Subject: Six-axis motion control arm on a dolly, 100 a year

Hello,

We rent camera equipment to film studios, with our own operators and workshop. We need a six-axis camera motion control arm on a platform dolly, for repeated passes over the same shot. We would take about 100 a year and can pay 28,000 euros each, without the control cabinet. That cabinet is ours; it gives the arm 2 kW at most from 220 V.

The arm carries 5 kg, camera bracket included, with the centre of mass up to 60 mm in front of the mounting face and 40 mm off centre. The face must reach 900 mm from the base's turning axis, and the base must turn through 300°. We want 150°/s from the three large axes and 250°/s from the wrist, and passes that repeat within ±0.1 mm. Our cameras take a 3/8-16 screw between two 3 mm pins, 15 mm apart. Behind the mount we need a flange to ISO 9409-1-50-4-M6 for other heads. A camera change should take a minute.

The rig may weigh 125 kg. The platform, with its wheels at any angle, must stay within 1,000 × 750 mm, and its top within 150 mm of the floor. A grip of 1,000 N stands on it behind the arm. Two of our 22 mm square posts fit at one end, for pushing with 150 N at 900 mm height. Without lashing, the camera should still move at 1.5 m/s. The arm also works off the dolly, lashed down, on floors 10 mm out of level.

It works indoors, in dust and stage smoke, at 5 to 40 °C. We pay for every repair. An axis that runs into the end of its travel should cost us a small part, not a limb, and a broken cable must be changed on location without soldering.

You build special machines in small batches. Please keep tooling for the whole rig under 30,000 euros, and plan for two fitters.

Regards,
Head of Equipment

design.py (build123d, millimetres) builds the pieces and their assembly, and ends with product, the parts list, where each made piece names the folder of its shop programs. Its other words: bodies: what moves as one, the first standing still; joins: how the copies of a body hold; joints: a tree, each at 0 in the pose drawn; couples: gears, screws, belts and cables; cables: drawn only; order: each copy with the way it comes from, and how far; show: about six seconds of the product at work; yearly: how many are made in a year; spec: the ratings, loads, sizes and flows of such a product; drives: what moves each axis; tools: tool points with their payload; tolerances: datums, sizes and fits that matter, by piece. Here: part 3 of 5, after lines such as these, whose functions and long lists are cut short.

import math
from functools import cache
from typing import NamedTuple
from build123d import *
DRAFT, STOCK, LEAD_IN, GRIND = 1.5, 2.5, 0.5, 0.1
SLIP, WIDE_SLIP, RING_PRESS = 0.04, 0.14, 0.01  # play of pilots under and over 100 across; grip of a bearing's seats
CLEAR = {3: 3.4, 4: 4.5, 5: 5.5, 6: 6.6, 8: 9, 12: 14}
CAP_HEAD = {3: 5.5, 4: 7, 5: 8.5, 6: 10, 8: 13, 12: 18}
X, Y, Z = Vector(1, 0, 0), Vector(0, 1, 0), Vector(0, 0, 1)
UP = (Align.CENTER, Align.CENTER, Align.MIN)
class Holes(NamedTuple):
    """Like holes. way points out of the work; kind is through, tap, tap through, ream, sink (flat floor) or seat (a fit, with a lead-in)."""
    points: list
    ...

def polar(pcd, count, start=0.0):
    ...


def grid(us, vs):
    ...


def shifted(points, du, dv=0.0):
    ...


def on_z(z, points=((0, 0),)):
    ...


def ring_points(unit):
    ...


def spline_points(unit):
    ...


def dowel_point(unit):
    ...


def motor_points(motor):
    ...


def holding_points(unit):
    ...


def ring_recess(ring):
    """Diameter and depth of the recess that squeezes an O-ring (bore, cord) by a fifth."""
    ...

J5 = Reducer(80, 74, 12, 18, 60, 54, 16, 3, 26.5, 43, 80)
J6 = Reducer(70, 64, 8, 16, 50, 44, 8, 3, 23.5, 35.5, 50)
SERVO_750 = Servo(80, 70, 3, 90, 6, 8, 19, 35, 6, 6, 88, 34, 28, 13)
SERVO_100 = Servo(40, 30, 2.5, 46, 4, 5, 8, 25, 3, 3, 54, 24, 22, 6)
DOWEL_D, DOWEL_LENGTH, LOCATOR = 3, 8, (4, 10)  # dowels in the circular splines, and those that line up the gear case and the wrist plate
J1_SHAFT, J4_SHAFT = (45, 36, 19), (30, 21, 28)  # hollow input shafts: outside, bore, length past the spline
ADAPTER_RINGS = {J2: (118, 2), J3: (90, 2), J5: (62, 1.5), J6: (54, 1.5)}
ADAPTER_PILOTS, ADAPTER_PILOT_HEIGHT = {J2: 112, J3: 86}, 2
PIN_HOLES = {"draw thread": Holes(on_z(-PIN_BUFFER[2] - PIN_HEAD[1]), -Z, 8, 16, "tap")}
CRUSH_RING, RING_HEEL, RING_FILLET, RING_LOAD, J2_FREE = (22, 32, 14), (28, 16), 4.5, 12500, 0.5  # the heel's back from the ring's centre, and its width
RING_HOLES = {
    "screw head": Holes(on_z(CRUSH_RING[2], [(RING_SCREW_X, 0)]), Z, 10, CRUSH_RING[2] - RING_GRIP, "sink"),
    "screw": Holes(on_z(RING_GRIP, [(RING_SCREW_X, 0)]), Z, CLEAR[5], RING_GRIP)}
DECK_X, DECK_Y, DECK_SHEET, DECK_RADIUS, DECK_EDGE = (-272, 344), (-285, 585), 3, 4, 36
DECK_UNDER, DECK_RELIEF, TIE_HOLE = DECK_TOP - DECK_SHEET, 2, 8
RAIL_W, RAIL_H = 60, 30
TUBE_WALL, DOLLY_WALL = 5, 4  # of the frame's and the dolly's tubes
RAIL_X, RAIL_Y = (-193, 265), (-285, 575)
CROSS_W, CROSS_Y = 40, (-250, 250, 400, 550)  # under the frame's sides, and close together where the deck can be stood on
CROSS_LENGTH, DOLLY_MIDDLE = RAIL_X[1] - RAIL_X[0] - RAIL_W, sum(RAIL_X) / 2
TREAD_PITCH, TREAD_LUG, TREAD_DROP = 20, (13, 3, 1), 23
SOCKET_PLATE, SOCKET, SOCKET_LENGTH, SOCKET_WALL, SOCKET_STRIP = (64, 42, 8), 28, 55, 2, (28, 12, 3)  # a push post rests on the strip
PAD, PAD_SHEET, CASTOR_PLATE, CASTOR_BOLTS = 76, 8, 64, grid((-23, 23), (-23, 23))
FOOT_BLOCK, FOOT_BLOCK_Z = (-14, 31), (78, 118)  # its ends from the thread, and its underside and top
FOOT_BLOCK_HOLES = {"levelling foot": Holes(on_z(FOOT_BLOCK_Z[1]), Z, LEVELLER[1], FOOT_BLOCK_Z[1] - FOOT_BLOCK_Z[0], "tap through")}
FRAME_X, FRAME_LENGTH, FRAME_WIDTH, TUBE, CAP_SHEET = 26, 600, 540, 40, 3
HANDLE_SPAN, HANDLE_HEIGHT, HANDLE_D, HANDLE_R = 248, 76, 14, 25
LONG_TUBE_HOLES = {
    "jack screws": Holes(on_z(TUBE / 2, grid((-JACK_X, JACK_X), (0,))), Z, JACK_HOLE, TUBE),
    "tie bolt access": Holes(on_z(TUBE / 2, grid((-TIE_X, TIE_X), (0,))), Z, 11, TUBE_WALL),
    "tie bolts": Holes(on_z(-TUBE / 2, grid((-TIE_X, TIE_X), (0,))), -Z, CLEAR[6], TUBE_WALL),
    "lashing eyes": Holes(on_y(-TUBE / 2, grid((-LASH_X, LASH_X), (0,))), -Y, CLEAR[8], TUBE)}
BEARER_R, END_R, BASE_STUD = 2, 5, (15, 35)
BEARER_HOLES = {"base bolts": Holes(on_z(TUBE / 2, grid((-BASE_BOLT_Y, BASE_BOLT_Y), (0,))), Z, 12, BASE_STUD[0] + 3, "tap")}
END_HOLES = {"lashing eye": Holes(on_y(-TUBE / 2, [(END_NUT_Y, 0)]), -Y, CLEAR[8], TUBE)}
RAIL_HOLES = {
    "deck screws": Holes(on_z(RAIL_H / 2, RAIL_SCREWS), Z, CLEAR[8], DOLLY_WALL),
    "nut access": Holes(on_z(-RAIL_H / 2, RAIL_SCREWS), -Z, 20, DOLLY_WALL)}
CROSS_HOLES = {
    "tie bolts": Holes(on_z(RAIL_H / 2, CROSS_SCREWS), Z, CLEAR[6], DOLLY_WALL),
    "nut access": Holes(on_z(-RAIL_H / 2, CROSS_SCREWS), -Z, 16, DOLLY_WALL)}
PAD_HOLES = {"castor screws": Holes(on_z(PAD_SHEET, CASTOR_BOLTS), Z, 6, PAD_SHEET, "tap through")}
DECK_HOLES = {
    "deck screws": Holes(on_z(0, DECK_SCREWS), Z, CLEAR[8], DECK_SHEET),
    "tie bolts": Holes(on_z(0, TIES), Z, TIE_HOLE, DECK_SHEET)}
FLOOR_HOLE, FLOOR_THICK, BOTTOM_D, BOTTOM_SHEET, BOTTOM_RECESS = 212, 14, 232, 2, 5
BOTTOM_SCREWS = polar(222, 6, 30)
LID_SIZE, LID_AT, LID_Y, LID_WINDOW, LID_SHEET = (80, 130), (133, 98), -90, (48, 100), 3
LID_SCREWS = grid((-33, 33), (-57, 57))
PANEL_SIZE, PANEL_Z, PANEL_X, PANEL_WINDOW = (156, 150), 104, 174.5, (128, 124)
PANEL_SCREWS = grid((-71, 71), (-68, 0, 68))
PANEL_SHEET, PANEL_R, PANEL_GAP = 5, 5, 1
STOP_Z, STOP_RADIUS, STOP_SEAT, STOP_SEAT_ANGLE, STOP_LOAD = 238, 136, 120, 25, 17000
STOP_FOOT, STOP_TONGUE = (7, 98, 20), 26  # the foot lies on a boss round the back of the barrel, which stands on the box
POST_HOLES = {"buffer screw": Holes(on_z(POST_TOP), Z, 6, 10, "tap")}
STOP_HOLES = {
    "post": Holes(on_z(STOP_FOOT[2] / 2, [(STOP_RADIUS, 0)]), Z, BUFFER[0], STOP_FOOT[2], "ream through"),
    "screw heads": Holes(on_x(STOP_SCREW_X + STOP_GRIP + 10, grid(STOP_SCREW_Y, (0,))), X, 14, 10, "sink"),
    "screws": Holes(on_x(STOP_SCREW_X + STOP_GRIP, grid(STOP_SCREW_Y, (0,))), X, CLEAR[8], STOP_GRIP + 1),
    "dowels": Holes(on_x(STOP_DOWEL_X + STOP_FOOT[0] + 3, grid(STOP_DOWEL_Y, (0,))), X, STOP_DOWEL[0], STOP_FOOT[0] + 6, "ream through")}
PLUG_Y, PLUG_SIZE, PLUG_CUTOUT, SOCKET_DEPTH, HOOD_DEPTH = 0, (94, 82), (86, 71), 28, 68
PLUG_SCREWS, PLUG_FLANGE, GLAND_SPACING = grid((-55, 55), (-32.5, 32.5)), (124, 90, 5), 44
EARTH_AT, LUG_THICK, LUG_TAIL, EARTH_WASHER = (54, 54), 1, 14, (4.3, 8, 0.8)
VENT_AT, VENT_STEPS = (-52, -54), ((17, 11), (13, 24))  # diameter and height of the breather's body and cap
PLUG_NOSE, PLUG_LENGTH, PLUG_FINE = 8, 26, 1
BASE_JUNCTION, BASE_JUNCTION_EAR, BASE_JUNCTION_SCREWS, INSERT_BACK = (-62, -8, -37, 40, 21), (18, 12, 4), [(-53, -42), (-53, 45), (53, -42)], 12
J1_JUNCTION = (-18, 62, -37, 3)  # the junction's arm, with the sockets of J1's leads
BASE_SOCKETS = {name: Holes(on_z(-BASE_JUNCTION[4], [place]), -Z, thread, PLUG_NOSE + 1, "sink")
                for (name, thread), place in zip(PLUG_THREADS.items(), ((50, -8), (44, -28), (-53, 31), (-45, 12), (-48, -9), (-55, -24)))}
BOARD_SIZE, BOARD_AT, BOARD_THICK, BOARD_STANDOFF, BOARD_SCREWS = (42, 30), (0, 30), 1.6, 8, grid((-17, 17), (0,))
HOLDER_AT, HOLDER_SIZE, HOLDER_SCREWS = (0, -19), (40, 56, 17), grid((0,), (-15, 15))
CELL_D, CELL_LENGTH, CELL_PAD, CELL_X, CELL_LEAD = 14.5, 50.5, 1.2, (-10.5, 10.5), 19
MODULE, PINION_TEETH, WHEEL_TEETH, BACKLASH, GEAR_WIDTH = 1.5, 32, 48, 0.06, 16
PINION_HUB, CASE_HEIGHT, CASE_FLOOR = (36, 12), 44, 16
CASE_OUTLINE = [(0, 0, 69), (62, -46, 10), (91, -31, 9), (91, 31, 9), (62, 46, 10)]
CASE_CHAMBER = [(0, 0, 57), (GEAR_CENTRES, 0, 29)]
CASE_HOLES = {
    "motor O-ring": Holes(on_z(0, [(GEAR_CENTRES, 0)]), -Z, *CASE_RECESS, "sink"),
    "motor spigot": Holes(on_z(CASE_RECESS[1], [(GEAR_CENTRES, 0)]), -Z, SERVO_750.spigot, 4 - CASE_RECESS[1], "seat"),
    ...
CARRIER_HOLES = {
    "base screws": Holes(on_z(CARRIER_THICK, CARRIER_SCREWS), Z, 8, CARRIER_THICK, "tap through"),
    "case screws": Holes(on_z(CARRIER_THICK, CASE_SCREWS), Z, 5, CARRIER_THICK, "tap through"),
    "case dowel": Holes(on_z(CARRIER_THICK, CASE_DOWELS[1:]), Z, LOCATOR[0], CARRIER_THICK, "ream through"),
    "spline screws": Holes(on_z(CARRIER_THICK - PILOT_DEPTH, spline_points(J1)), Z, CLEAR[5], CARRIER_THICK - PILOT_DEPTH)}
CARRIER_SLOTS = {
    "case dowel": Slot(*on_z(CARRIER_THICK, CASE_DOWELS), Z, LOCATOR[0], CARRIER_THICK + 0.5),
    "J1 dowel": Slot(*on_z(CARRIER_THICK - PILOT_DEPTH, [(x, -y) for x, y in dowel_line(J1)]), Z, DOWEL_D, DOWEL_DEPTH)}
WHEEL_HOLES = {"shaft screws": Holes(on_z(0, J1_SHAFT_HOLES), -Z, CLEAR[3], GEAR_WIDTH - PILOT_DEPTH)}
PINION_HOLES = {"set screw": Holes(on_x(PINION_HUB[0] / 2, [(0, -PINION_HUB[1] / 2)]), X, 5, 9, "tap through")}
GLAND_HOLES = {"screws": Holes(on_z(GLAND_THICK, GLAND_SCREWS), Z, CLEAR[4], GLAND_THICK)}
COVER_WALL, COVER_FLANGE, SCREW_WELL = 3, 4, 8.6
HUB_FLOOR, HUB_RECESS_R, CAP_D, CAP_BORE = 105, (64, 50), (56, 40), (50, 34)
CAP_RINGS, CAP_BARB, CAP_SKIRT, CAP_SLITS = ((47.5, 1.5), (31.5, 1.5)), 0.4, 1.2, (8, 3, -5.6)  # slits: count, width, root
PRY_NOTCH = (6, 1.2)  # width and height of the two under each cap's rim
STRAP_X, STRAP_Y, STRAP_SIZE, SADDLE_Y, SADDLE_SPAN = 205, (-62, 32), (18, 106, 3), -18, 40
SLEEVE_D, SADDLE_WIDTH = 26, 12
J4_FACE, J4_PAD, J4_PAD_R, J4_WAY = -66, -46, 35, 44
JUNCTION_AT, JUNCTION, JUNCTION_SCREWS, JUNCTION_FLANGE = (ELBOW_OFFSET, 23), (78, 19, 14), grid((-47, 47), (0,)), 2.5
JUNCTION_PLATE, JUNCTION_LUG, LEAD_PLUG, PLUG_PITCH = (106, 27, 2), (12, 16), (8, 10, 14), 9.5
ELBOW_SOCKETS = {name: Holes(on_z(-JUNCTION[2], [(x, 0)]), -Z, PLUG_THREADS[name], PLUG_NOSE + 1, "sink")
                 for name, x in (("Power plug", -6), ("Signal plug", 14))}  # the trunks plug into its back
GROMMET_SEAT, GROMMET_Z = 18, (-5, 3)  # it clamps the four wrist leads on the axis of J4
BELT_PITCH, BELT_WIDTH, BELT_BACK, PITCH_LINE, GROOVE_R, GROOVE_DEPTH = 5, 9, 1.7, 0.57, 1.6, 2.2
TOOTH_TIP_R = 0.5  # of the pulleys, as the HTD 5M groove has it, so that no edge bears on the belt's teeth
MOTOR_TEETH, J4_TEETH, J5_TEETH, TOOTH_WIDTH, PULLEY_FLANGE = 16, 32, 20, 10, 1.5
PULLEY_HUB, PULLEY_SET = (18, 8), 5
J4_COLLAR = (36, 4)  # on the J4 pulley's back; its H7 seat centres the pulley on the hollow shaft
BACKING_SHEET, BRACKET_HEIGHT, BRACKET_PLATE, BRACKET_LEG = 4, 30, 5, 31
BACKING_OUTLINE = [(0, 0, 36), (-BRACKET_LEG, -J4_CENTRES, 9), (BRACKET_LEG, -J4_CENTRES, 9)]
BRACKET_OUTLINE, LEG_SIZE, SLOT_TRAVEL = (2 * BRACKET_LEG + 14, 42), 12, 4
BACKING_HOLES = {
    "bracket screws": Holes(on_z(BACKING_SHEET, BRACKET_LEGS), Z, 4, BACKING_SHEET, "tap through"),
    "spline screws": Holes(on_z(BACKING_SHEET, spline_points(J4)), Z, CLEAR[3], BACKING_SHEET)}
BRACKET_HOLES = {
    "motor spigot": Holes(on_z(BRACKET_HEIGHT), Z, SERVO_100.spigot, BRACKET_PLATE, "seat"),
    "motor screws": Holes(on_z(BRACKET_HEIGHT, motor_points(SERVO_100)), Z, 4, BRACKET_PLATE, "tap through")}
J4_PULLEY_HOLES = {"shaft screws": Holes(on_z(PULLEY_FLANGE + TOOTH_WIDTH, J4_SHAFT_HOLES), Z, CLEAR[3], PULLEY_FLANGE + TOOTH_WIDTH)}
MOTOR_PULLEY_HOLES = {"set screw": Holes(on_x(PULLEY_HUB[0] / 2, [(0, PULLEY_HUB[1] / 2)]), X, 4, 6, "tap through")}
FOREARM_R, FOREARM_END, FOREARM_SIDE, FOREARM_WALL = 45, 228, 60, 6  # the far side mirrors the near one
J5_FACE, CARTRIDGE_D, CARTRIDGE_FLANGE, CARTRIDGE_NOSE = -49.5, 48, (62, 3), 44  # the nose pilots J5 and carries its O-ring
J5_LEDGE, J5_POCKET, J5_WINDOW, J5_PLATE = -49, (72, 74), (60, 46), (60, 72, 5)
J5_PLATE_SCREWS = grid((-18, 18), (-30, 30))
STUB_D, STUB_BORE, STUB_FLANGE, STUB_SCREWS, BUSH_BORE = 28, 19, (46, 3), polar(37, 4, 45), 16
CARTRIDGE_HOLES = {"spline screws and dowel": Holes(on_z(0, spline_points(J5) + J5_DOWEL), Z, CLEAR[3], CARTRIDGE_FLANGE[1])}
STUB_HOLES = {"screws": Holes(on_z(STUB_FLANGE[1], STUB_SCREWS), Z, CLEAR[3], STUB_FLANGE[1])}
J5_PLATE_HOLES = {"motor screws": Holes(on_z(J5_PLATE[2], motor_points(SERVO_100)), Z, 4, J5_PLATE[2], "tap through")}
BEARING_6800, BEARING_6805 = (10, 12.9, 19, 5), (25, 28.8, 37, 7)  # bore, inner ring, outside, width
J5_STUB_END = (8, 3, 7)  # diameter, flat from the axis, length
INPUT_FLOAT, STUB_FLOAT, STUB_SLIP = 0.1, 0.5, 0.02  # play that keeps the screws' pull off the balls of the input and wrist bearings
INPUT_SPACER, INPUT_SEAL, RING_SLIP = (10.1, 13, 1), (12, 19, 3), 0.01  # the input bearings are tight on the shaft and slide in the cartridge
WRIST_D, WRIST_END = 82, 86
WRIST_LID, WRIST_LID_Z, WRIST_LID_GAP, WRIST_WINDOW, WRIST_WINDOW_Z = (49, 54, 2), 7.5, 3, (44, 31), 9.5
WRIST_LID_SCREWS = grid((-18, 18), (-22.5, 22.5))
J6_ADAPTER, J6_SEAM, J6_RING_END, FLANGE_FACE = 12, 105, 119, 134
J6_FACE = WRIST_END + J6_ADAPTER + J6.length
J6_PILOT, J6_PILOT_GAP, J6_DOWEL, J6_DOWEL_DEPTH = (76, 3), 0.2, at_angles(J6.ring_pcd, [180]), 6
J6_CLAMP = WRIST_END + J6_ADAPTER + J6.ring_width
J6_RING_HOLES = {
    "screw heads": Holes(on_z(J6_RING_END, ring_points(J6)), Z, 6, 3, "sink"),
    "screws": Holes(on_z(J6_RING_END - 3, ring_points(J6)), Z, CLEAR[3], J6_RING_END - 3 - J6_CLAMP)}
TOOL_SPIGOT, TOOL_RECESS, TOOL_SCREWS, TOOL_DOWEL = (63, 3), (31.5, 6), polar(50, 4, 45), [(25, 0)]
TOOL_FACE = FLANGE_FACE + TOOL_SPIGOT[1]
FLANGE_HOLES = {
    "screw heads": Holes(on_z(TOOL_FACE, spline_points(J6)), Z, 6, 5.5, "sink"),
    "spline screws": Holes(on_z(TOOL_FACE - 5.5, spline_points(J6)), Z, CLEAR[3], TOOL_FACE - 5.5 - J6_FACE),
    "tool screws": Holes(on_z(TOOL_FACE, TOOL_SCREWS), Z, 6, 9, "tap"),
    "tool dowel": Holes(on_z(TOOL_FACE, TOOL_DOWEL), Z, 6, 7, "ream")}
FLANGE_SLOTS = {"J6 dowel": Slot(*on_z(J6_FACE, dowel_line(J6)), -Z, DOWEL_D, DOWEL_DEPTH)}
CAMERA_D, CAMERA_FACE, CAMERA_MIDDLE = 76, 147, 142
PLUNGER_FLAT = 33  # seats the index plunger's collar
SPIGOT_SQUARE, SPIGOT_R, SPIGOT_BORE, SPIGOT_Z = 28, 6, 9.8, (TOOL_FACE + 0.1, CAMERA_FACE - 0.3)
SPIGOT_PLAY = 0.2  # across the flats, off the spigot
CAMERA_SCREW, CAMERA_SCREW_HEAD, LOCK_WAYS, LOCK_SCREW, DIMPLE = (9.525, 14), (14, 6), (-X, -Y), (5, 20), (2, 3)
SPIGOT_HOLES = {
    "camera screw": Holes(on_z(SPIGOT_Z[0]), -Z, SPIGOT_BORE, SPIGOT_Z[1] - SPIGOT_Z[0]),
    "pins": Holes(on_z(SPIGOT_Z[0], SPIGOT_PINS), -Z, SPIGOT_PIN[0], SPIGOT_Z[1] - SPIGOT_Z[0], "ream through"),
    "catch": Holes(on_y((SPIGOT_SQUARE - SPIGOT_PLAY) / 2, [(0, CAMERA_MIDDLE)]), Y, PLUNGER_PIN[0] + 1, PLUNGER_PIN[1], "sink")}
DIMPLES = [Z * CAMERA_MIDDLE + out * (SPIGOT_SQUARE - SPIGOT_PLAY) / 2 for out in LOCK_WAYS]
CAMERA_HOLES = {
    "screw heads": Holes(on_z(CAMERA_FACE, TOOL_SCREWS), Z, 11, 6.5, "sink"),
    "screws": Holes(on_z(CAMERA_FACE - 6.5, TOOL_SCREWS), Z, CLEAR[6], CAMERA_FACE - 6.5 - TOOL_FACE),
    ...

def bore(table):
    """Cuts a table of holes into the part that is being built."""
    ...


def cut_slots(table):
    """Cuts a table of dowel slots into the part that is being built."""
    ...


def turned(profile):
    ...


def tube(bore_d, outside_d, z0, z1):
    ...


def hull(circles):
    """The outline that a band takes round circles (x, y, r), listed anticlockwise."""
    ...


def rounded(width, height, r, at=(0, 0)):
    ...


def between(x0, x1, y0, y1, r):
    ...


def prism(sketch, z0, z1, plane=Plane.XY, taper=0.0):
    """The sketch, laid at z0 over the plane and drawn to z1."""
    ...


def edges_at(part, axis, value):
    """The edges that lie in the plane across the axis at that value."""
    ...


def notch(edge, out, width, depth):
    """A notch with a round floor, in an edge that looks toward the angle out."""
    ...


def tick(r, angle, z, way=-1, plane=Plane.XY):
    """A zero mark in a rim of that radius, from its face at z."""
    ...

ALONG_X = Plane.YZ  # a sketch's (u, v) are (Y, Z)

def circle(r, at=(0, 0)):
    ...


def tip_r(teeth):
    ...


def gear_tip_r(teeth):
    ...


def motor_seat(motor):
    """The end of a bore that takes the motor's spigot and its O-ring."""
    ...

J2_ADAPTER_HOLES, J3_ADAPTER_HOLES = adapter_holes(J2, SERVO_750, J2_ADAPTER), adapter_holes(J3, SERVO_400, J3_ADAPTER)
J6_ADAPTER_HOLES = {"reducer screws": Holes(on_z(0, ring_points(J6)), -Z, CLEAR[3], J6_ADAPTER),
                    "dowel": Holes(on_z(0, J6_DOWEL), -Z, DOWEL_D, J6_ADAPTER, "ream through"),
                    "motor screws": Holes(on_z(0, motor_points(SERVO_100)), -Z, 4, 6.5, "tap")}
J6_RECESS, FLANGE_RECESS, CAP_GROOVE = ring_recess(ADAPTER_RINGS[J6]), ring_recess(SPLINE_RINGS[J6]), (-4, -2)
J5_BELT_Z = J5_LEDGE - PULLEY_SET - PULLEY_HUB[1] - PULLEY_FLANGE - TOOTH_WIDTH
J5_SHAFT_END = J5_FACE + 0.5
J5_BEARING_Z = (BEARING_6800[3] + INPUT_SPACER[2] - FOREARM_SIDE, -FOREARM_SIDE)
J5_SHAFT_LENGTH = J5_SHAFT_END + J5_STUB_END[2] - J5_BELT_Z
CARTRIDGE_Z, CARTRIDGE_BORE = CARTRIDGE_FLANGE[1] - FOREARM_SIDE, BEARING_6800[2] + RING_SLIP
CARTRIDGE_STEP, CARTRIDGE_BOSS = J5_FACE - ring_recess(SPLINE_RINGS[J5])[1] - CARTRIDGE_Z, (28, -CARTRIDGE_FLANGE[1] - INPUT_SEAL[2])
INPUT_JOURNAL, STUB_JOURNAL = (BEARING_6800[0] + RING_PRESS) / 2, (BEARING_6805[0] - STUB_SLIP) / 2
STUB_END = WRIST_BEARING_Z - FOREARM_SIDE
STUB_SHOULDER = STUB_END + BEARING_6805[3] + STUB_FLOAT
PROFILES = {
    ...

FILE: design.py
    "J4 pulley": [(10.2, 0), (J4_SHAFT[0] / 2, 0), (J4_SHAFT[0] / 2, -J4_COLLAR[1], LEAD_IN), (J4_COLLAR[0] / 2, -J4_COLLAR[1], LEAD_IN),
                  (J4_COLLAR[0] / 2, 0), (tip_r(J4_TEETH) + 2.5, 0), (tip_r(J4_TEETH) + 2.5, PULLEY_FLANGE), (tip_r(J4_TEETH), PULLEY_FLANGE),
                  (tip_r(J4_TEETH), PULLEY_FLANGE + TOOTH_WIDTH), (10.2, PULLEY_FLANGE + TOOTH_WIDTH)],
    "Motor pulley": [(SERVO_100.shaft / 2, 0, 0.3), (PULLEY_HUB[0] / 2, 0, 0.3), (PULLEY_HUB[0] / 2, PULLEY_HUB[1]), (14, PULLEY_HUB[1]),
                     (14, PULLEY_HUB[1] + PULLEY_FLANGE),
                     (tip_r(MOTOR_TEETH), PULLEY_HUB[1] + PULLEY_FLANGE), (tip_r(MOTOR_TEETH), PULLEY_HUB[1] + PULLEY_FLANGE + TOOTH_WIDTH),
                     (SERVO_100.shaft / 2, PULLEY_HUB[1] + PULLEY_FLANGE + TOOTH_WIDTH)],
    "J5 input shaft": [(7, 0, 0.3), (tip_r(J5_TEETH), 0), (tip_r(J5_TEETH), TOOTH_WIDTH), (INPUT_SEAL[0] / 2, TOOTH_WIDTH),
                       (INPUT_SEAL[0] / 2, -FOREARM_SIDE - J5_BELT_Z, 0.3), (INPUT_JOURNAL, -FOREARM_SIDE - J5_BELT_Z),
                       (INPUT_JOURNAL, J5_SHAFT_END - J5_BELT_Z, 0.3), (J5_STUB_END[0] / 2 - 0.01, J5_SHAFT_END - J5_BELT_Z),
                       (J5_STUB_END[0] / 2 - 0.01, J5_SHAFT_LENGTH, 0.3),
                       (CLEAR[3] / 2, J5_SHAFT_LENGTH), (CLEAR[3] / 2, 6), (7, 6)],
    "Belt flange": [(3.25, -1.2), (tip_r(J5_TEETH) + 2.5, -1.2), (tip_r(J5_TEETH) + 2.5, 0), (7 - SLIP / 2, 0), (7 - SLIP / 2, 5.5, 0.3), (CLEAR[3] / 2, 5.5),
                    (CLEAR[3] / 2, 2.5), (3.25, 2.5)],
    "J5 cartridge": [(CARTRIDGE_BORE / 2, CARTRIDGE_BOSS[1], 0.3), (CARTRIDGE_BOSS[0] / 2, CARTRIDGE_BOSS[1], 0.3),
                     (CARTRIDGE_BOSS[0] / 2, -CARTRIDGE_FLANGE[1]),
                     (CARTRIDGE_FLANGE[0] / 2, -CARTRIDGE_FLANGE[1], 0.3), (CARTRIDGE_FLANGE[0] / 2, 0), ((CARTRIDGE_D - SLIP) / 2, 0),
                     ((CARTRIDGE_D - SLIP) / 2, CARTRIDGE_STEP, 0.2), ((CARTRIDGE_NOSE - SLIP) / 2, CARTRIDGE_STEP),
                     ((CARTRIDGE_NOSE - SLIP) / 2, J5_FACE + 1.5 - CARTRIDGE_Z, LEAD_IN), (CARTRIDGE_BORE / 2, J5_FACE + 1.5 - CARTRIDGE_Z, 0.3),
                     (CARTRIDGE_BORE / 2, J5_BEARING_Z[0] - INPUT_FLOAT - CARTRIDGE_Z), (8.3, J5_BEARING_Z[0] - INPUT_FLOAT - CARTRIDGE_Z),
                     (8.3, BEARING_6800[3] - CARTRIDGE_FLANGE[1]), (CARTRIDGE_BORE / 2, BEARING_6800[3] - CARTRIDGE_FLANGE[1])],
    "J5 stub": [(STUB_BORE / 2, STUB_END, 1), (STUB_JOURNAL, STUB_END, LEAD_IN), (STUB_JOURNAL, STUB_SHOULDER), ((STUB_D - SLIP) / 2, STUB_SHOULDER, 0.3),
                ((STUB_D - SLIP) / 2, 0),
                (STUB_FLANGE[0] / 2, 0), (STUB_FLANGE[0] / 2, STUB_FLANGE[1], LEAD_IN), (STUB_BORE / 2, STUB_FLANGE[1], LEAD_IN)],
    "J6 adapter": [*motor_seat(SERVO_100), (J6_PILOT[0] / 2, 0), (J6_PILOT[0] / 2, -J6_PILOT[1], LEAD_IN), (WRIST_D / 2, -J6_PILOT[1], LEAD_IN),
                   (WRIST_D / 2, J6_SEAM - WRIST_END, LEAD_IN),
                   (J6.ring_d / 2, J6_SEAM - WRIST_END, LEAD_IN), (J6.ring_d / 2, J6_ADAPTER),
                   (J6_RECESS[0] / 2, J6_ADAPTER), (J6_RECESS[0] / 2, J6_ADAPTER - J6_RECESS[1]), (SERVO_100.spigot / 2, J6_ADAPTER - J6_RECESS[1])],
    "J6 ring": [(J6.ring_d / 2, J6_SEAM + 0.2, LEAD_IN), (WRIST_D / 2, J6_SEAM + 0.2, LEAD_IN), (WRIST_D / 2, J6_RING_END, 0.3),
                (J6.spline_d / 2 + 1, J6_RING_END), (J6.spline_d / 2 + 1, J6_CLAMP), (J6.ring_d / 2, J6_CLAMP)],
    "Tool flange": [(0, J6_FACE + FLANGE_RECESS[1]), (FLANGE_RECESS[0] / 2, J6_FACE + FLANGE_RECESS[1]), (FLANGE_RECESS[0] / 2, J6_FACE),
                    (J6.spline_d / 2, J6_FACE),
                    (J6.spline_d / 2, J6_RING_END + 0.5, 0.3), (WRIST_D / 2, J6_RING_END + 0.5, 0.3), (WRIST_D / 2, FLANGE_FACE - 0.2, LEAD_IN),
                    ((TOOL_SPIGOT[0] - SLIP) / 2, FLANGE_FACE - 0.2),
                    ((TOOL_SPIGOT[0] - SLIP) / 2, TOOL_FACE, LEAD_IN), (TOOL_RECESS[0] / 2, TOOL_FACE, LEAD_IN),
                    (TOOL_RECESS[0] / 2, TOOL_FACE - TOOL_RECESS[1]), (0, TOOL_FACE - TOOL_RECESS[1])],
    "Camera adapter": [(SPIGOT_SQUARE / 2 - 1, TOOL_FACE), ((TOOL_SPIGOT[0] + SLIP) / 2, TOOL_FACE), ((TOOL_SPIGOT[0] + SLIP) / 2, FLANGE_FACE, LEAD_IN),
                       (CAMERA_D / 2, FLANGE_FACE, LEAD_IN), (CAMERA_D / 2, CAMERA_FACE, LEAD_IN), (SPIGOT_SQUARE / 2 - 1, CAMERA_FACE)]}


def turned_piece(name, holes=None):
    with BuildPart() as piece:
        add(turned(PROFILES[name]))
        bore(holes or {})
    return piece.part


def key_top(motor):
    """From the shaft's axis to the top of its DIN 6885 key."""
    return motor.shaft / 2 + 0.4 * motor.key


def keyway(motor, z0, z1):
    return prism(between(0, key_top(motor) + 0.2, -motor.key / 2, motor.key / 2, 0.05), z0, z1)


def gear_outline(teeth):
    """Involute spur gear, 20 degrees, with a tooth on +X."""
    pitch, angle = MODULE * teeth / 2, math.radians(20)
    base, root = pitch * math.cos(angle), pitch - 1.25 * MODULE
    involute = lambda r: math.tan(a := math.acos(min(base / r, 1))) - a
    half = lambda r: (math.pi * MODULE / 2 - BACKLASH) / (2 * pitch) + involute(pitch) - involute(r)
    point = lambda r, a: (r * math.cos(a), r * math.sin(a))
    radii = (root, pitch - 0.2 * MODULE, gear_tip_r(teeth))
    with BuildSketch() as sketch:
        with BuildLine():
            for k in range(teeth):
                mid, step = 2 * math.pi * k / teeth, 2 * math.pi / teeth
                rising, falling = [point(r, mid - half(r)) for r in radii], [point(r, mid + half(r)) for r in radii[::-1]]
                ThreePointArc(*rising)
                Line(rising[-1], falling[0])
                ThreePointArc(*falling)
                Line(falling[-1], point(root, mid + step - half(root)))
        make_face()
    return sketch.sketch


def groove_centre(teeth):
    return tip_r(teeth) - GROOVE_DEPTH + GROOVE_R


def belt_grooves(teeth, z0):
    with BuildSketch() as toothed:
        Circle(tip_r(teeth))
        with PolarLocations(groove_centre(teeth), teeth):
            Circle(GROOVE_R, mode=Mode.SUBTRACT)
        fillet(toothed.vertices(), TOOTH_TIP_R)
    with BuildSketch() as sketch:
        Circle(tip_r(teeth) + 1)
        add(toothed.sketch, mode=Mode.SUBTRACT)
    return prism(sketch.sketch, z0, z0 + TOOTH_WIDTH)


def make_j1_carrier():
    with BuildPart() as carrier:
        add(turned_piece("J1 carrier", CARRIER_HOLES))
        cut_slots(CARRIER_SLOTS)
    return carrier.part

def make_j1_wheel():
    with BuildPart() as wheel:
        add(turned_piece("J1 wheel", WHEEL_HOLES))
        add(prism(gear_outline(WHEEL_TEETH), -1, GEAR_WIDTH + 1), mode=Mode.INTERSECT)
    return wheel.part


def make_j1_pinion():
    with BuildPart() as pinion:
        add(turned_piece("J1 pinion", PINION_HOLES))
        add(prism(gear_outline(PINION_TEETH), -PINION_HUB[1] - 1, GEAR_WIDTH), mode=Mode.INTERSECT)
        add(keyway(SERVO_750, -PINION_HUB[1], GEAR_WIDTH), mode=Mode.SUBTRACT)
    return pinion.part


def make_cable_tube():
    return turned_piece("Cable tube")


def make_stop_dog():
    return turned_piece("Stop dog")


def make_stop_pin():
    return turned_piece("Stop pin", PIN_HOLES)


def make_stop_post():
    return turned_piece("Stop post", POST_HOLES)


def make_j2_adapter():
    return turned_piece("J2 adapter", J2_ADAPTER_HOLES)


def make_j3_adapter():
    return turned_piece("J3 adapter", J3_ADAPTER_HOLES)


def make_jack_lock_nut():
    return turned_piece("Jack lock nut")


def pry_notches(k):
    """Middles of their round floors, clear of the barbs."""
    return polar(CAP_BORE[k] + 2 * CAP_BARB + 0.2 + PRY_NOTCH[0], 2)


def hub_cap(name, k):
    (count, width, root), end = CAP_SLITS, PROFILES[name][0][1]
    with BuildPart() as cap:
        add(turned_piece(name))
        with Locations((0, 0, end)), PolarLocations(0, count // 2, angular_range=180):
            Box(2 * CAP_D[0], width, root - end, align=UP, mode=Mode.SUBTRACT)
        for middle, out in zip(pry_notches(k), (0, 180)):
            add(prism(notch(middle, out, PRY_NOTCH[0], PRY_NOTCH[0] / 2), 0, PRY_NOTCH[1]), mode=Mode.SUBTRACT)
    return cap.part


def make_shoulder_cap():
    return hub_cap("Shoulder cap", 0)


def make_elbow_cap():
    return hub_cap("Elbow cap", 1)


def make_sleeve_gland():
    return turned_piece("Sleeve gland", GLAND_HOLES)


def make_j4_liner():
    return turned_piece("J4 liner")


def make_j4_pulley():
    with BuildPart() as pulley:
        add(turned_piece("J4 pulley", J4_PULLEY_HOLES))
        add(belt_grooves(J4_TEETH, PULLEY_FLANGE), mode=Mode.SUBTRACT)
    return pulley.part


def make_motor_pulley():
    with BuildPart() as pulley:
        add(turned_piece("Motor pulley", MOTOR_PULLEY_HOLES))
        add(belt_grooves(MOTOR_TEETH, PULLEY_HUB[1] + PULLEY_FLANGE), mode=Mode.SUBTRACT)
        add(keyway(SERVO_100, 0, SERVO_100.shaft_length), mode=Mode.SUBTRACT)
    return pulley.part


def make_j5_input_shaft():
    with BuildPart() as shaft:
        add(turned_piece("J5 input shaft"))
        add(belt_grooves(J5_TEETH, 0), mode=Mode.SUBTRACT)
        with Locations((J5_STUB_END[1] + 2, 0, J5_SHAFT_LENGTH - J5_STUB_END[2])):  # driving flat
            Box(4, 10, J5_STUB_END[2], align=UP, mode=Mode.SUBTRACT)
    return shaft.part


def make_belt_flange():
    return turned_piece("Belt flange")


def make_j5_cartridge():
    return turned_piece("J5 cartridge", CARTRIDGE_HOLES)


def make_j5_stub():
    return turned_piece("J5 stub", STUB_HOLES)


def make_j6_adapter():
    return turned_piece("J6 adapter", J6_ADAPTER_HOLES)


def make_j6_ring():
    with BuildPart() as ring:
        add(turned_piece("J6 ring", J6_RING_HOLES))
        add(tick(WRIST_D / 2, 270, J6_RING_END), mode=Mode.SUBTRACT)
    return ring.part


def make_tool_flange():
    with BuildPart() as flange:
        add(turned_piece("Tool flange", FLANGE_HOLES))
        cut_slots(FLANGE_SLOTS)
        add(tick(WRIST_D / 2, 270, J6_RING_END + 0.5, 1), mode=Mode.SUBTRACT)
    return flange.part


def spigot_square(grown=0.0):
    return rounded(SPIGOT_SQUARE + 2 * grown, SPIGOT_SQUARE + 2 * grown, SPIGOT_R + grown)


def make_camera_adapter():
    with BuildPart() as adapter:
        add(turned_piece("Camera adapter", CAMERA_HOLES))
        add(prism(spigot_square(), TOOL_FACE, CAMERA_FACE), mode=Mode.SUBTRACT)
        add(prism(spigot_square(LEAD_IN), CAMERA_FACE, CAMERA_FACE - LEAD_IN, taper=45), mode=Mode.SUBTRACT)
        with Locations((0, PLUNGER_FLAT, TOOL_FACE)):
            Box(CAMERA_D, 10, CAMERA_FACE - TOOL_FACE, align=(Align.CENTER, Align.MIN, Align.MIN), mode=Mode.SUBTRACT)
    return adapter.part


# ---------------------------------------------------------------- milled, cut and printed pieces

def make_camera_spigot():
    r, pilot = LOCK_SCREW[0] / 2, DIMPLE[0] / 2
    dimple = turned([(0, 0), (r, 0), (pilot, pilot - r), (pilot, -DIMPLE[1]), (0, -DIMPLE[1])])
    with BuildPart() as spigot:
        add(prism(spigot_square(-SPIGOT_PLAY / 2), *SPIGOT_Z))
        chamfer(edges_at(spigot.part, Z, SPIGOT_Z[0]), LEAD_IN)
        bore(SPIGOT_HOLES)
        add([Plane(mouth, z_dir=out).location * dimple for mouth, out in zip(DIMPLES, LOCK_WAYS)], mode=Mode.SUBTRACT)
    return spigot.part


def crush_ring_plan():
    """The ring, and the heel that bears on the turret's lug."""
    with BuildSketch() as sketch:
        Circle(CRUSH_RING[1] / 2)
        add(between(0, RING_HEEL[0], -RING_HEEL[1] / 2, RING_HEEL[1] / 2, 1))
        fillet(sketch.vertices().filter_by(lambda v: 0 < v.X < CRUSH_RING[1] / 2 and abs(v.Y) > 1), RING_FILLET)
    return sketch.sketch


def make_crush_ring():
    with BuildPart() as ring:
        add(prism(crush_ring_plan(), 0, CRUSH_RING[2]))
        Cylinder(CRUSH_RING[0] / 2, CRUSH_RING[2], align=UP, mode=Mode.SUBTRACT)
        bore(RING_HOLES)
    return ring.part


def make_gear_case():
    with BuildPart() as case:
        add(prism(hull(CASE_OUTLINE), 0, CASE_HEIGHT))
        add(prism(hull(CASE_CHAMBER), CASE_FLOOR, CASE_HEIGHT), mode=Mode.SUBTRACT)
        bore(CASE_HOLES)
    return case.part


def stop_block_plan():
    """About J1: the curved foot, and the tongue under the post."""
    with BuildSketch() as sketch:
        Circle(STOP_SEAT + STOP_FOOT[0])
        Rectangle(STOP_RADIUS, STOP_FOOT[1], align=(Align.MIN, Align.CENTER), mode=Mode.INTERSECT)
        Rectangle(STOP_RADIUS, STOP_TONGUE, align=(Align.MIN, Align.CENTER))
        add(circle(STOP_TONGUE / 2, (STOP_RADIUS, 0)))
        Circle(STOP_SEAT, mode=Mode.SUBTRACT)
        fillet(sketch.vertices().filter_by(lambda v: STOP_SEAT < v.X < STOP_RADIUS - 1 and abs(v.Y) < STOP_TONGUE), 5.5)
        fillet(sketch.vertices().filter_by(lambda v: abs(v.Y) > STOP_TONGUE), 1)
    return sketch.sketch


def make_stop_block():
    with BuildPart() as block:
        add(prism(stop_block_plan(), -STOP_FOOT[2] / 2, STOP_FOOT[2] / 2))
        bore(STOP_HOLES)
    return block.part


def bracket_slots():
    with BuildSketch() as sketch:
        with Locations(*grid((-BRACKET_LEG, BRACKET_LEG), (0,))):
            SlotCenterToCenter(SLOT_TRAVEL, CLEAR[4], rotation=90)
    return sketch.sketch


def make_j4_bracket():
    """A bridge over the motor pulley; its slots tension the belt."""
    with BuildPart() as bracket:
        add(prism(rounded(*BRACKET_OUTLINE, 5), 0, BRACKET_HEIGHT))
        Box(2 * BRACKET_LEG - LEG_SIZE, 2 * BRACKET_OUTLINE[1], BRACKET_HEIGHT - BRACKET_PLATE, align=UP, mode=Mode.SUBTRACT)
        add(prism(bracket_slots(), 0, BRACKET_HEIGHT), mode=Mode.SUBTRACT)
        bore(BRACKET_HOLES)
    return bracket.part


def flat(outline, thick, cutouts=(), holes=None):
    """A laser-cut plate: cutouts are (sketch) or (diameter, points); holes are drilled afterwards."""
    with BuildPart() as plate:
        add(prism(outline, 0, thick))
        for cutout in cutouts:
            for sketch in [circle(cutout[0] / 2, p) for p in cutout[1]] if isinstance(cutout, tuple) else [cutout]:
                add(prism(sketch, 0, thick), mode=Mode.SUBTRACT)
        bore(holes or {})
    return plate.part


def make_bottom_plate():
    return flat(circle(BOTTOM_D / 2), BOTTOM_SHEET, [(CLEAR[4], BOTTOM_SCREWS)])


# The lid is too thin for blind threads, so four screw ends lie flush in its outer face
LID_HOLES = {"board spacers and cell holder": Holes(on_z(LID_SHEET, shifted(BOARD_SCREWS, *BOARD_AT) + shifted(HOLDER_SCREWS, *HOLDER_AT)), Z, 3, LID_SHEET,
                                                    "tap through")}


def make_side_lid():
    return flat(rounded(*LID_SIZE, PANEL_R), LID_SHEET, [(CLEAR[4], LID_SCREWS)], LID_HOLES)


PANEL_HOLES = {
    "plug screws": Holes(on_z(PANEL_SHEET, shifted(PLUG_SCREWS, 0, PLUG_Y)), Z, 5, PANEL_SHEET, "tap through"),
    "junction screws": Holes(on_z(PANEL_SHEET, BASE_JUNCTION_SCREWS), Z, 3, PANEL_SHEET, "tap through"),
    "breather": Holes(on_z(PANEL_SHEET, [VENT_AT]), Z, 10, PANEL_SHEET, "tap through"),
    "earth screw": Holes(on_z(PANEL_SHEET, [EARTH_AT]), Z, 4, PANEL_SHEET, "tap through")}


def make_connector_panel():
    return flat(rounded(*PANEL_SIZE, PANEL_R), PANEL_SHEET, [(CLEAR[4], PANEL_SCREWS), rounded(*PLUG_CUTOUT, 3, (0, PLUG_Y))], PANEL_HOLES)


def make_junction_plate():
    """Origin on J4, in the housing's rear face."""
    z, (length, width, thick) = JUNCTION_AT[1], JUNCTION_PLATE
    with BuildSketch() as outline:
        add(rounded(length, width, 4, (0, z)))
        with Locations((0, z / 4)):
            SlotCenterToCenter(z / 2, GROMMET_SEAT + 10, rotation=90)
    window = rounded(JUNCTION[0] + 1, JUNCTION[1] + 1, 2, (0, z))
    return flat(outline.sketch, thick, [(GROMMET_SEAT, [(0, 0)]), (CLEAR[4], shifted(JUNCTION_SCREWS, 0, z)), window])


def make_wrist_lid():
    return flat(rounded(*WRIST_LID[:2], 3), WRIST_LID[2], [(CLEAR[3], WRIST_LID_SCREWS)])


def make_j4_backing_plate():
    return flat(hull(BACKING_OUTLINE), BACKING_SHEET, [(J4_WAY + 2, [(0, 0)])], BACKING_HOLES)


def make_j5_motor_plate():
    with BuildSketch() as slots:
        with Locations(*J5_PLATE_SCREWS):
            SlotCenterToCenter(SLOT_TRAVEL, CLEAR[4])
    return flat(rounded(*J5_PLATE[:2], 6), J5_PLATE[2], [slots.sketch, (SERVO_100.spigot + 0.3, [(0, 0)])], J5_PLATE_HOLES)


def make_sleeve_strap():
    return flat(rounded(*STRAP_SIZE[:2], 3, (0, sum(STRAP_Y) / 2)), STRAP_SIZE[2],
                [(CLEAR[4], grid((0,), (*STRAP_Y, SADDLE_Y - SADDLE_SPAN / 2, SADDLE_Y + SADDLE_SPAN / 2)))])


def make_tube_cap():
    return flat(rounded(TUBE, TUBE, tube_corner(TUBE_WALL)), CAP_SHEET)


def make_socket_plate():
    return flat(rounded(*SOCKET_PLATE[:2], 2), SOCKET_PLATE[2])


def make_socket_strip():
    return flat(rounded(*SOCKET_STRIP[:2], 1), SOCKET_STRIP[2])


def make_castor_pad():
    return flat(rounded(PAD, PAD, 6), PAD_SHEET, holes=PAD_HOLES)


def make_sleeve_saddle():
    """It clamps the trunks in a rubber insert, between the sleeve's two loops."""
    with BuildPart() as saddle:
        with BuildSketch(ALONG_X):
            with Locations((0, SLEEVE_D / 2)):
                Circle(SLEEVE_D / 2 + 2.5)
            Rectangle(SLEEVE_D + 5, SLEEVE_D / 2, align=(Align.CENTER, Align.MIN))
            Rectangle(SADDLE_SPAN + 12, COVER_FLANGE, align=(Align.CENTER, Align.MIN))
            with Locations((0, 0)):
                SlotCenterToCenter(SLEEVE_D, SLEEVE_D + 0.2, rotation=90, mode=Mode.SUBTRACT)
        extrude(amount=SADDLE_WIDTH / 2, both=True)
        bore({"screws": Holes(on_z(COVER_FLANGE, grid((0,), (-SADDLE_SPAN / 2, SADDLE_SPAN / 2))), Z, CLEAR[4], COVER_FLANGE)})
    return saddle.part


def make_cell_holder():
    """Two troughs that hold the encoder cells against foam pads on the lid."""
    with BuildPart() as holder:
        add(prism(rounded(*HOLDER_SIZE[:2], 2), 0, HOLDER_SIZE[2]))
        with BuildSketch(Plane.XZ):
            SlotCenterToCenter(CELL_D + 2 * CELL_PAD - 0.3, CELL_D + 0.3, rotation=90)
        trough = extrude(amount=CELL_LENGTH / 2 + 0.3, both=True, mode=Mode.PRIVATE)
        with Locations(*grid(CELL_X, (0,))):
            add(trough, mode=Mode.SUBTRACT)
        with Locations(*grid(CELL_X, (CELL_LEAD,))):
            Box(8, 8, 2 * HOLDER_SIZE[2], mode=Mode.SUBTRACT)  # for the leads
        bore({"screws": Holes(on_z(HOLDER_SIZE[2], HOLDER_SCREWS), Z, CLEAR[3], HOLDER_SIZE[2])})
    return holder.part


def board_outline():
    return rounded(*BOARD_SIZE, 1)


def make_battery_board():
    return flat(board_outline(), BOARD_THICK, [(3.2, BOARD_SCREWS)])


# ---------------------------------------------------------------- frame and dolly

def tube_corner(wall):
    return max(wall, 3)


def box_tube(length, width, height, wall, holes):
    with BuildPart() as piece:
        with BuildSketch(ALONG_X):
            RectangleRounded(width, height, tube_corner(wall))
            if tube_corner(wall) > wall:
                RectangleRounded(width - 2 * wall, height - 2 * wall, tube_corner(wall) - wall, mode=Mode.SUBTRACT)
            else:
                Rectangle(width - 2 * wall, height - 2 * wall, mode=Mode.SUBTRACT)
        extrude(amount=length / 2, both=True)
        bore(holes)
    return piece.part


TUBES = {  # length, width, height, wall, holes
    "Frame long tube": (FRAME_LENGTH - 2 * CAP_SHEET, TUBE, TUBE, TUBE_WALL, LONG_TUBE_HOLES),
    "Dolly rail": (RAIL_Y[1] - RAIL_Y[0], RAIL_W, RAIL_H, DOLLY_WALL, RAIL_HOLES),
    "Dolly cross tube": (CROSS_LENGTH, CROSS_W, RAIL_H, DOLLY_WALL, CROSS_HOLES),
    "Stake socket": (SOCKET_LENGTH, SOCKET, SOCKET, SOCKET_WALL, {})}
CROSS_BARS, CROSS_BAR_LENGTH = {"Frame end tube": (END_R, END_HOLES), "Frame bearer": (BEARER_R, BEARER_HOLES)}, FRAME_WIDTH - 2 * TUBE


def cross_bar(r, holes):
    with BuildPart() as bar:
        with BuildSketch(ALONG_X):
            RectangleRounded(TUBE, TUBE, r)
        extrude(amount=CROSS_BAR_LENGTH / 2, both=True)
        bore(holes)
    return bar.part


def make_frame_long_tube():
    return box_tube(*TUBES["Frame long tube"])


def make_frame_end_tube():
    return cross_bar(*CROSS_BARS["Frame end tube"])


def make_frame_bearer():
    return cross_bar(*CROSS_BARS["Frame bearer"])


def make_dolly_rail():
    return box_tube(*TUBES["Dolly rail"])


def make_dolly_cross_tube():
    return box_tube(*TUBES["Dolly cross tube"])


def make_stake_socket():
    return box_tube(*TUBES["Stake socket"])


def make_foot_block():
    """Of the bearers' bar; origin on the floor, under its thread."""
    with BuildPart() as block:
        add(prism(rounded(TUBE, TUBE, BEARER_R, (0, sum(FOOT_BLOCK_Z) / 2)), *FOOT_BLOCK, ALONG_X))
        bore(FOOT_BLOCK_HOLES)
    return block.part


def make_handle():
    half = HANDLE_SPAN / 2
    with BuildPart() as handle:
        with BuildLine(Plane.XZ):
            FilletPolyline((-half, 0), (-half, HANDLE_HEIGHT), (half, HANDLE_HEIGHT), (half, 0), radius=HANDLE_R)
        with BuildSketch():
            with Locations((-half, 0)):
                Circle(HANDLE_D / 2)
        sweep()
    return handle.part


DECK_CORNER = DECK_RADIUS + DECK_SHEET
DECK_FLAT = (DECK_X[0] + DECK_CORNER, DECK_X[1] - DECK_CORNER, DECK_Y[0] + DECK_CORNER, DECK_Y[1] - DECK_CORNER)
NOTCH = RAIL_W / 2 + 4
FRONT_EDGES = [(DECK_FLAT[0], RAIL_X[0] - NOTCH), (RAIL_X[0] + NOTCH, RAIL_X[1] - NOTCH), (RAIL_X[1] + NOTCH, DECK_FLAT[1])]


def tread_lugs():
    """X and slant of each lug on the front edge."""
    lugs = []
    for x0, x1 in FRONT_EDGES:
        count = int((x1 - x0 - 4) // TREAD_PITCH)
        lugs += [((x0 + x1) / 2 + (k - (count - 1) / 2) * TREAD_PITCH, 45 if k % 2 else -45) for k in range(count)]
    return lugs


def make_deck():
    """Origin in the deck's top."""
    x0, x1, y0, y1 = DECK_FLAT
    with BuildSketch() as fold:
        with Locations((0, -DECK_CORNER)):
            Circle(DECK_CORNER)
            Circle(DECK_RADIUS, mode=Mode.SUBTRACT)
            Rectangle(DECK_CORNER, DECK_CORNER, align=Align.MIN, mode=Mode.INTERSECT)
        with Locations((DECK_RADIUS, -DECK_EDGE)):
            Rectangle(DECK_SHEET, DECK_EDGE - DECK_CORNER, align=Align.MIN)
    length, width, height = TREAD_LUG
    lug = prism(rounded(length + 2 * height, width + 2 * height, width / 2 + height - 0.2), 0, height, taper=45)
    with BuildPart() as deck:
        with Locations((x0, y0, -DECK_SHEET)):
            Box(x1 - x0, y1 - y0, DECK_SHEET, align=Align.MIN)
        with Locations(*grid(RAIL_X, (y0,))):
            Box(2 * NOTCH, 2 * DECK_RELIEF, 2 * DECK_SHEET, mode=Mode.SUBTRACT)
        for start, out, run in [((x1, y1), X, y1 - y0), ((x0, y1), Y, x1 - x0), ((x0, y0), -X, y1 - y0), *(((b, y0), -Y, b - a) for a, b in FRONT_EDGES)]:
            add(prism(fold.sketch, 0, run, Plane((*start, 0), x_dir=out, z_dir=out.cross(Z))))
        for y, mode in ((DECK_Y[0], Mode.ADD), (DECK_Y[0] + DECK_SHEET, Mode.SUBTRACT)):
            add([Pos(x, y, -TREAD_DROP) * Rot(90, 0, slant) * lug for x, slant in tread_lugs()], mode=mode)
        bore(DECK_HOLES)
    return deck.part


# ---------------------------------------------------------------- bought units
# Reducers, motors, belts, bearings and castors

def spline_holes(unit):
    return {"screws": Holes(on_z(0, spline_points(unit)), Z, unit.screw, 2.6 * unit.screw + 1.5, "tap"),
            "dowel": Holes(on_z(0, dowel_point(unit)), Z, DOWEL_D, DOWEL_LENGTH / 2, "sink")}


def roller_track(unit, gap):
    """The vee in which the crossed rollers run, from the input side outward."""
    r, middle = unit.spline_d / 2 + gap, -unit.length + unit.ring_width * 0.45
    return [(r, middle - 2 + gap), (r - 1.2, middle), (r, middle + 2 - gap)]


def pilot_recess(unit):
    return ADAPTER_PILOT_HEIGHT + 0.5 if unit in ADAPTER_PILOTS else 0


def holding_threads(unit):
    return {"screws": Holes(on_z(-unit.length, holding_points(unit)), -Z, 3, 10, "tap")} if unit in ADAPTER_PILOTS else {}


@cache
def circular_spline(unit, shaft=None):
    """Rigid ring gear on the output bearing's inner ring; its face is z = 0. A hollow unit is closed round its shaft."""
    r, teeth, foot = (unit.spline_d - SLIP) / 2, unit.pitch_d / 2 + 0.5, 3 + pilot_recess(unit) - unit.length
    front = [(shaft[0] / 2 + 0.03, 0), (shaft[0] / 2 + 0.03, -2), (teeth, -2)] if shaft else [(teeth, 0)]
    with BuildPart() as spline:
        add(turned([(teeth, foot), (r, foot), *roller_track(unit, -SLIP / 2), (r, 0, 0.3), *front]))
        bore(spline_holes(unit))
    return spline.part


@cache
def flexspline(unit, shaft=None):
    """The thin hat, on the output bearing's outer ring."""
    r, inner, back, wall = (unit.ring_d - SLIP) / 2, unit.spline_d / 2 + 0.02, -unit.length, unit.pitch_d / 2 - 0.6
    web = back + 2 + pilot_recess(unit)
    rear = [(wall, web), (shaft[0] / 2 + 0.03, web), (shaft[0] / 2 + 0.03, back)] if shaft else [(wall, back)]
    with BuildPart() as hat:
        add(turned([*rear, (r, back, 0.3), (r, back + unit.ring_width, 0.3), (inner, back + unit.ring_width), *roller_track(unit, 0.02)[::-1],
                    (inner, web), (wall + 0.9, web), (wall + 0.9, -3), (wall, -3)]))
        if unit in ADAPTER_PILOTS:
            ring = ADAPTER_RINGS[unit]
            ring_d, ring_depth = ring_recess(ring)
            add(tube(ring[0] - 0.7, ring_d + 0.7, back, back + ring_depth), mode=Mode.SUBTRACT)
            bore({"pilot": Holes(on_z(back), -Z, ADAPTER_PILOTS[unit], pilot_recess(unit), "sink"), **holding_threads(unit)})
        if unit == J6:
            bore({"dowel": Holes(on_z(back, J6_DOWEL), -Z, DOWEL_D, J6_DOWEL_DEPTH + 1, "sink")})
        bore({"screws": Holes(on_z(back + unit.ring_width, ring_points(unit)), Z, CLEAR[unit.screw], unit.ring_width)})
    return hat.part


def cam_of(unit):
    """Radius and back of the wave generator's cam with its thin ball bearing."""
    return unit.pitch_d / 2 - 0.65, -3 - round(0.22 * unit.pitch_d)


@cache
def keyed_generator(unit, motor, adapter):
    """Its hub seats on the end of the motor's shaft; the Oldham coupling between hub and cam is not drawn"""
    (r, back), flange = cam_of(unit), -unit.length - adapter
    tip, hub, web = flange + motor.shaft_length, motor.shaft / 2 + 0.6 * motor.key + 3, 0.5 * motor.end_screw + 1
    well = CAP_HEAD[motor.end_screw] / 2 + 2
    with BuildPart() as generator:
        add(turned([(motor.shaft / 2, flange + 8, 0.3), (hub, flange + 8), (hub, back), (r, back), (r, -3), (well, -3), (well, tip + web),
                    (CLEAR[motor.end_screw] / 2, tip + web), (CLEAR[motor.end_screw] / 2, tip), (motor.shaft / 2, tip)]))
        add(keyway(motor, flange, tip), mode=Mode.SUBTRACT)
    return generator.part


def shaft_holes(shaft, points):
    return {"screws": Holes(on_z(shaft[2], points), Z, 3, 8, "tap")}


def hollow_generator(unit, shaft, points):
    (r, back), outside, inside = cam_of(unit), (shaft[0] - SLIP / 2) / 2, shaft[1] / 2
    with BuildPart() as generator:
        add(turned([(inside, 0.5 - unit.length), (outside, 0.5 - unit.length), (outside, back), (r, back), (r, -3), (outside + 2, -3), (outside + 2, -2.05),
                    (outside, -2.05), (outside, shaft[2], 0.3), (inside, shaft[2])]))
        bore(shaft_holes(shaft, points))
    return generator.part


J5_HUB_THREAD = {"screw": Holes(on_z(-0.5 - J5_STUB_END[2] - 0.3), Z, 3, 10, "tap through")}


def make_j5_generator():
    r, back = cam_of(J5)
    with BuildPart() as generator:
        add(turned([(0, back - 5), (6.3, back - 5), (6.3, back), (r, back), (r, -3), (6.3, -3), (6.3, -0.5), (0, -0.5)]))
        with BuildSketch(Plane.XY.offset(-0.5)):
            Circle(J5_STUB_END[0] / 2)
            with Locations((J5_STUB_END[1] + 2.01, 0)):
                Rectangle(4, 10, mode=Mode.SUBTRACT)
        extrude(amount=-J5_STUB_END[2] - 0.3, mode=Mode.SUBTRACT)
        bore(J5_HUB_THREAD)
    return generator.part


def motor_section(motor):
    with BuildSketch() as sketch:
        RectangleRounded(motor.square, motor.square, 0.1 * motor.square)
        with PolarLocations(motor.pcd / 2 + 10, 4, 45):
            SlotCenterToCenter(20, CAP_HEAD[motor.screw] + 1.5, mode=Mode.SUBTRACT)
    return sketch.sketch


def motor_sockets(motor):
    """Z of the power-and-brake socket and of the encoder socket, both on +Y."""
    return -motor.stator + 0.15 * motor.square + 2, -motor.stator - motor.brake - motor.encoder / 2


def socket_block(motor, z):
    with BuildPart() as block:
        with Locations((0, (motor.square + motor.plug) / 2 - 0.5, z)):
            Box(0.2 * motor.square + 4, motor.plug + 1, 0.2 * motor.square + 4)
    return block.part


@cache
def motor_stator(motor):
    """Flange at z = 0, with the wound stator and both bearings inside."""
    with BuildPart() as stator:
        add(prism(rounded(motor.square, motor.square, 0.1 * motor.square), 0, -motor.flange))
        add(prism(motor_section(motor), -motor.flange, -motor.stator))
        Cylinder((motor.spigot - SLIP) / 2, motor.spigot_height, align=UP)
        add(socket_block(motor, motor_sockets(motor)[0]))
        add(tube(0, motor.shaft + 0.04, -motor.stator, motor.spigot_height), mode=Mode.SUBTRACT)
        add(tube(0, motor.square / 2 + 1, 10 - motor.stator, -motor.flange - 6), mode=Mode.SUBTRACT)
        bore({"screws": Holes(on_z(0, motor_points(motor)), Z, CLEAR[motor.screw], motor.flange)})
    return stator.part


def end_thread(motor):
    return {"screw": Holes(on_z(motor.shaft_length), Z, motor.end_screw, 2.5 * motor.end_screw, "tap")}

@cache
def motor_rotor(motor):
    """Keyed shaft with its magnets, brake disc and encoder disc."""
    with BuildPart() as rotor:
        add(turned([(0, -motor.stator - motor.brake - 6), (motor.shaft / 2 - 0.005, -motor.stator - motor.brake - 6),
                    (motor.shaft / 2 - 0.005, motor.shaft_length, 0.3), (0, motor.shaft_length)]))
        add(tube(0, motor.square / 2, 10.05 - motor.stator, -motor.flange - 6.05))
        add(tube(0, 0.6 * motor.square, -motor.stator - 8, -motor.stator - 4))
        add(tube(0, 0.5 * motor.square, -motor.stator - motor.brake - 6, -motor.stator - motor.brake - 4))
        add(prism(between(0, key_top(motor), 0.005 - motor.key / 2, motor.key / 2 - 0.005, 0.1), 7, motor.shaft_length - 1))
        bore(end_thread(motor))
    return rotor.part


@cache
def motor_brake(motor):
    with BuildPart() as brake:
        add(prism(motor_section(motor), -motor.stator, -motor.stator - motor.brake))
        add(tube(0, motor.shaft + 1, -motor.stator - motor.brake, -motor.stator), mode=Mode.SUBTRACT)
        add(tube(0, 0.6 * motor.square + 1, -motor.stator - 8.2, -motor.stator - 3.8), mode=Mode.SUBTRACT)
    return brake.part


@cache
def motor_encoder(motor):
    top = -motor.stator - motor.brake
    with BuildPart() as encoder:
        add(prism(motor_section(motor), top, top - motor.encoder))
        add(socket_block(motor, motor_sockets(motor)[1]))
        add(tube(0, 0.6 * motor.square, top - motor.encoder + 3, top), mode=Mode.SUBTRACT)
    return encoder.part


def belt(teeth, centres):
    """Closed round a pulley at the origin and the motor's on +X; its teeth are drawn on the free spans."""
    r0, r1 = tip_r(teeth), tip_r(MOTOR_TEETH)
    lean = math.asin((r0 - r1) / centres)
    with BuildSketch() as sketch:
        add(hull([(0, 0, r0 + BELT_BACK), (centres, 0, r1 + BELT_BACK)]))
        add(hull([(0, 0, r0), (centres, 0, r1)]), mode=Mode.SUBTRACT)
        runs = range(12, int(centres) - 9, BELT_PITCH)
        with Locations(*[(run * math.cos(lean) + (r0 - 0.2) * math.sin(lean), side * ((r0 - 0.2) * math.cos(lean) - run * math.sin(lean))) for run in runs
                         for side in (-1, 1)]):
            Circle(GROOVE_R - 0.1)
    return prism(sketch.sketch, 0.5, 0.5 + BELT_WIDTH)


def make_plug_socket():
    """Bulkhead housing with its inserts."""
    with BuildPart() as socket:
        add(prism(rounded(*PLUG_FLANGE[:2], 5), 0, PLUG_FLANGE[2]))
        add(prism(rounded(*PLUG_SIZE, 6), 0, SOCKET_DEPTH))
        add(prism(rounded(PLUG_CUTOUT[0] - 2, PLUG_CUTOUT[1] - 2, 3), -INSERT_BACK, SOCKET_DEPTH + 8))
        bore({"screws": Holes(on_z(PLUG_FLANGE[2], PLUG_SCREWS), Z, CLEAR[5], PLUG_FLANGE[2])})
    return socket.part


def make_plug_hood():
    end = SOCKET_DEPTH + HOOD_DEPTH
    with BuildPart() as hood:
        add(prism(rounded(*PLUG_SIZE, 5), SOCKET_DEPTH, end))
        fillet(edges_at(hood.part, Z, end), 3)
        with Locations(*[(side * (PLUG_SIZE[0] / 2 + 2), y, end - HOOD_DEPTH / 2 - 2) for side in (-1, 1) for y in (-16, 22)]):
            Box(8, 10, HOOD_DEPTH - 8)
        add(prism(rounded(PLUG_CUTOUT[0] - 1.8, PLUG_CUTOUT[1] - 1.8, 3), SOCKET_DEPTH, end - 4), mode=Mode.SUBTRACT)
        bore(HOOD_THREADS)
    return hood.part


HOOD_THREADS = {"glands": Holes(on_z(SOCKET_DEPTH + HOOD_DEPTH, grid((-GLAND_SPACING / 2, GLAND_SPACING / 2), (0,))), Z, 25, 4, "through")}


def make_cable_gland():
    with BuildPart() as gland:
        add(turned([(9, -7), (12.5, -7), (12.5, 0), (13, 0), (13, 17, 3), (9, 17)]))
        with BuildSketch(Plane.XY, Plane.XY.offset(7)):
            RegularPolygon(14, 6, major_radius=False)
            Circle(12, mode=Mode.SUBTRACT)
        extrude(amount=5)
    return gland.part


def junction_plugs():
    return [(k - 3.5) * PLUG_PITCH for k in range(8)]


def make_junction():
    """Its flange lies on z = 0, with the angled plugs of the eight leads above it; the trunks plug into its back."""
    with BuildPart() as junction:
        add(prism(rounded(*JUNCTION[:2], 2), -JUNCTION[2], 0))
        add(prism(rounded(JUNCTION_PLATE[0] - 2, JUNCTION[1] + 4, 4), 0, JUNCTION_FLANGE))
        with Locations(*on_z(JUNCTION_FLANGE, grid(junction_plugs(), (0,)))):
            Box(*LEAD_PLUG, align=UP)
        bore({"screws": Holes(on_z(JUNCTION_FLANGE, JUNCTION_SCREWS), Z, CLEAR[4], JUNCTION_FLANGE), **ELBOW_SOCKETS})
    return junction.part


def make_base_junction():
    """Its ears lie on the panel's inner face, z = 0, and it reaches over the back of the inserts."""
    (x0, x1, y0, y1, depth), (length, width, thick) = BASE_JUNCTION, BASE_JUNCTION_EAR
    with BuildPart() as junction:
        add(prism(between(x0, x1, y0, y1, 3), -depth, -1))
        add(prism(between(*J1_JUNCTION, 3), -depth, -1))
        add([prism(rounded(length, width, 2, ear), -thick, 0) for ear in BASE_JUNCTION_SCREWS])
        add(prism(rounded(*PLUG_CUTOUT, 3, (0, PLUG_Y)), PANEL_SHEET - INSERT_BACK, 0), mode=Mode.SUBTRACT)
        bore({"screws": Holes(on_z(0, BASE_JUNCTION_SCREWS), Z, CLEAR[3], thick), **BASE_SOCKETS})
    return junction.part


def round_plug(thread):
    """Origin on its socket's face. The key and the contacts inside the coupling screw are not drawn"""
    r = thread / 2
    return turned([(0, -PLUG_NOSE), (r, -PLUG_NOSE, LEAD_IN), (r, 0), (r + 1, 0), (r + 1, 10, LEAD_IN), (r, 10), (r, PLUG_LENGTH, 1), (0, PLUG_LENGTH)])
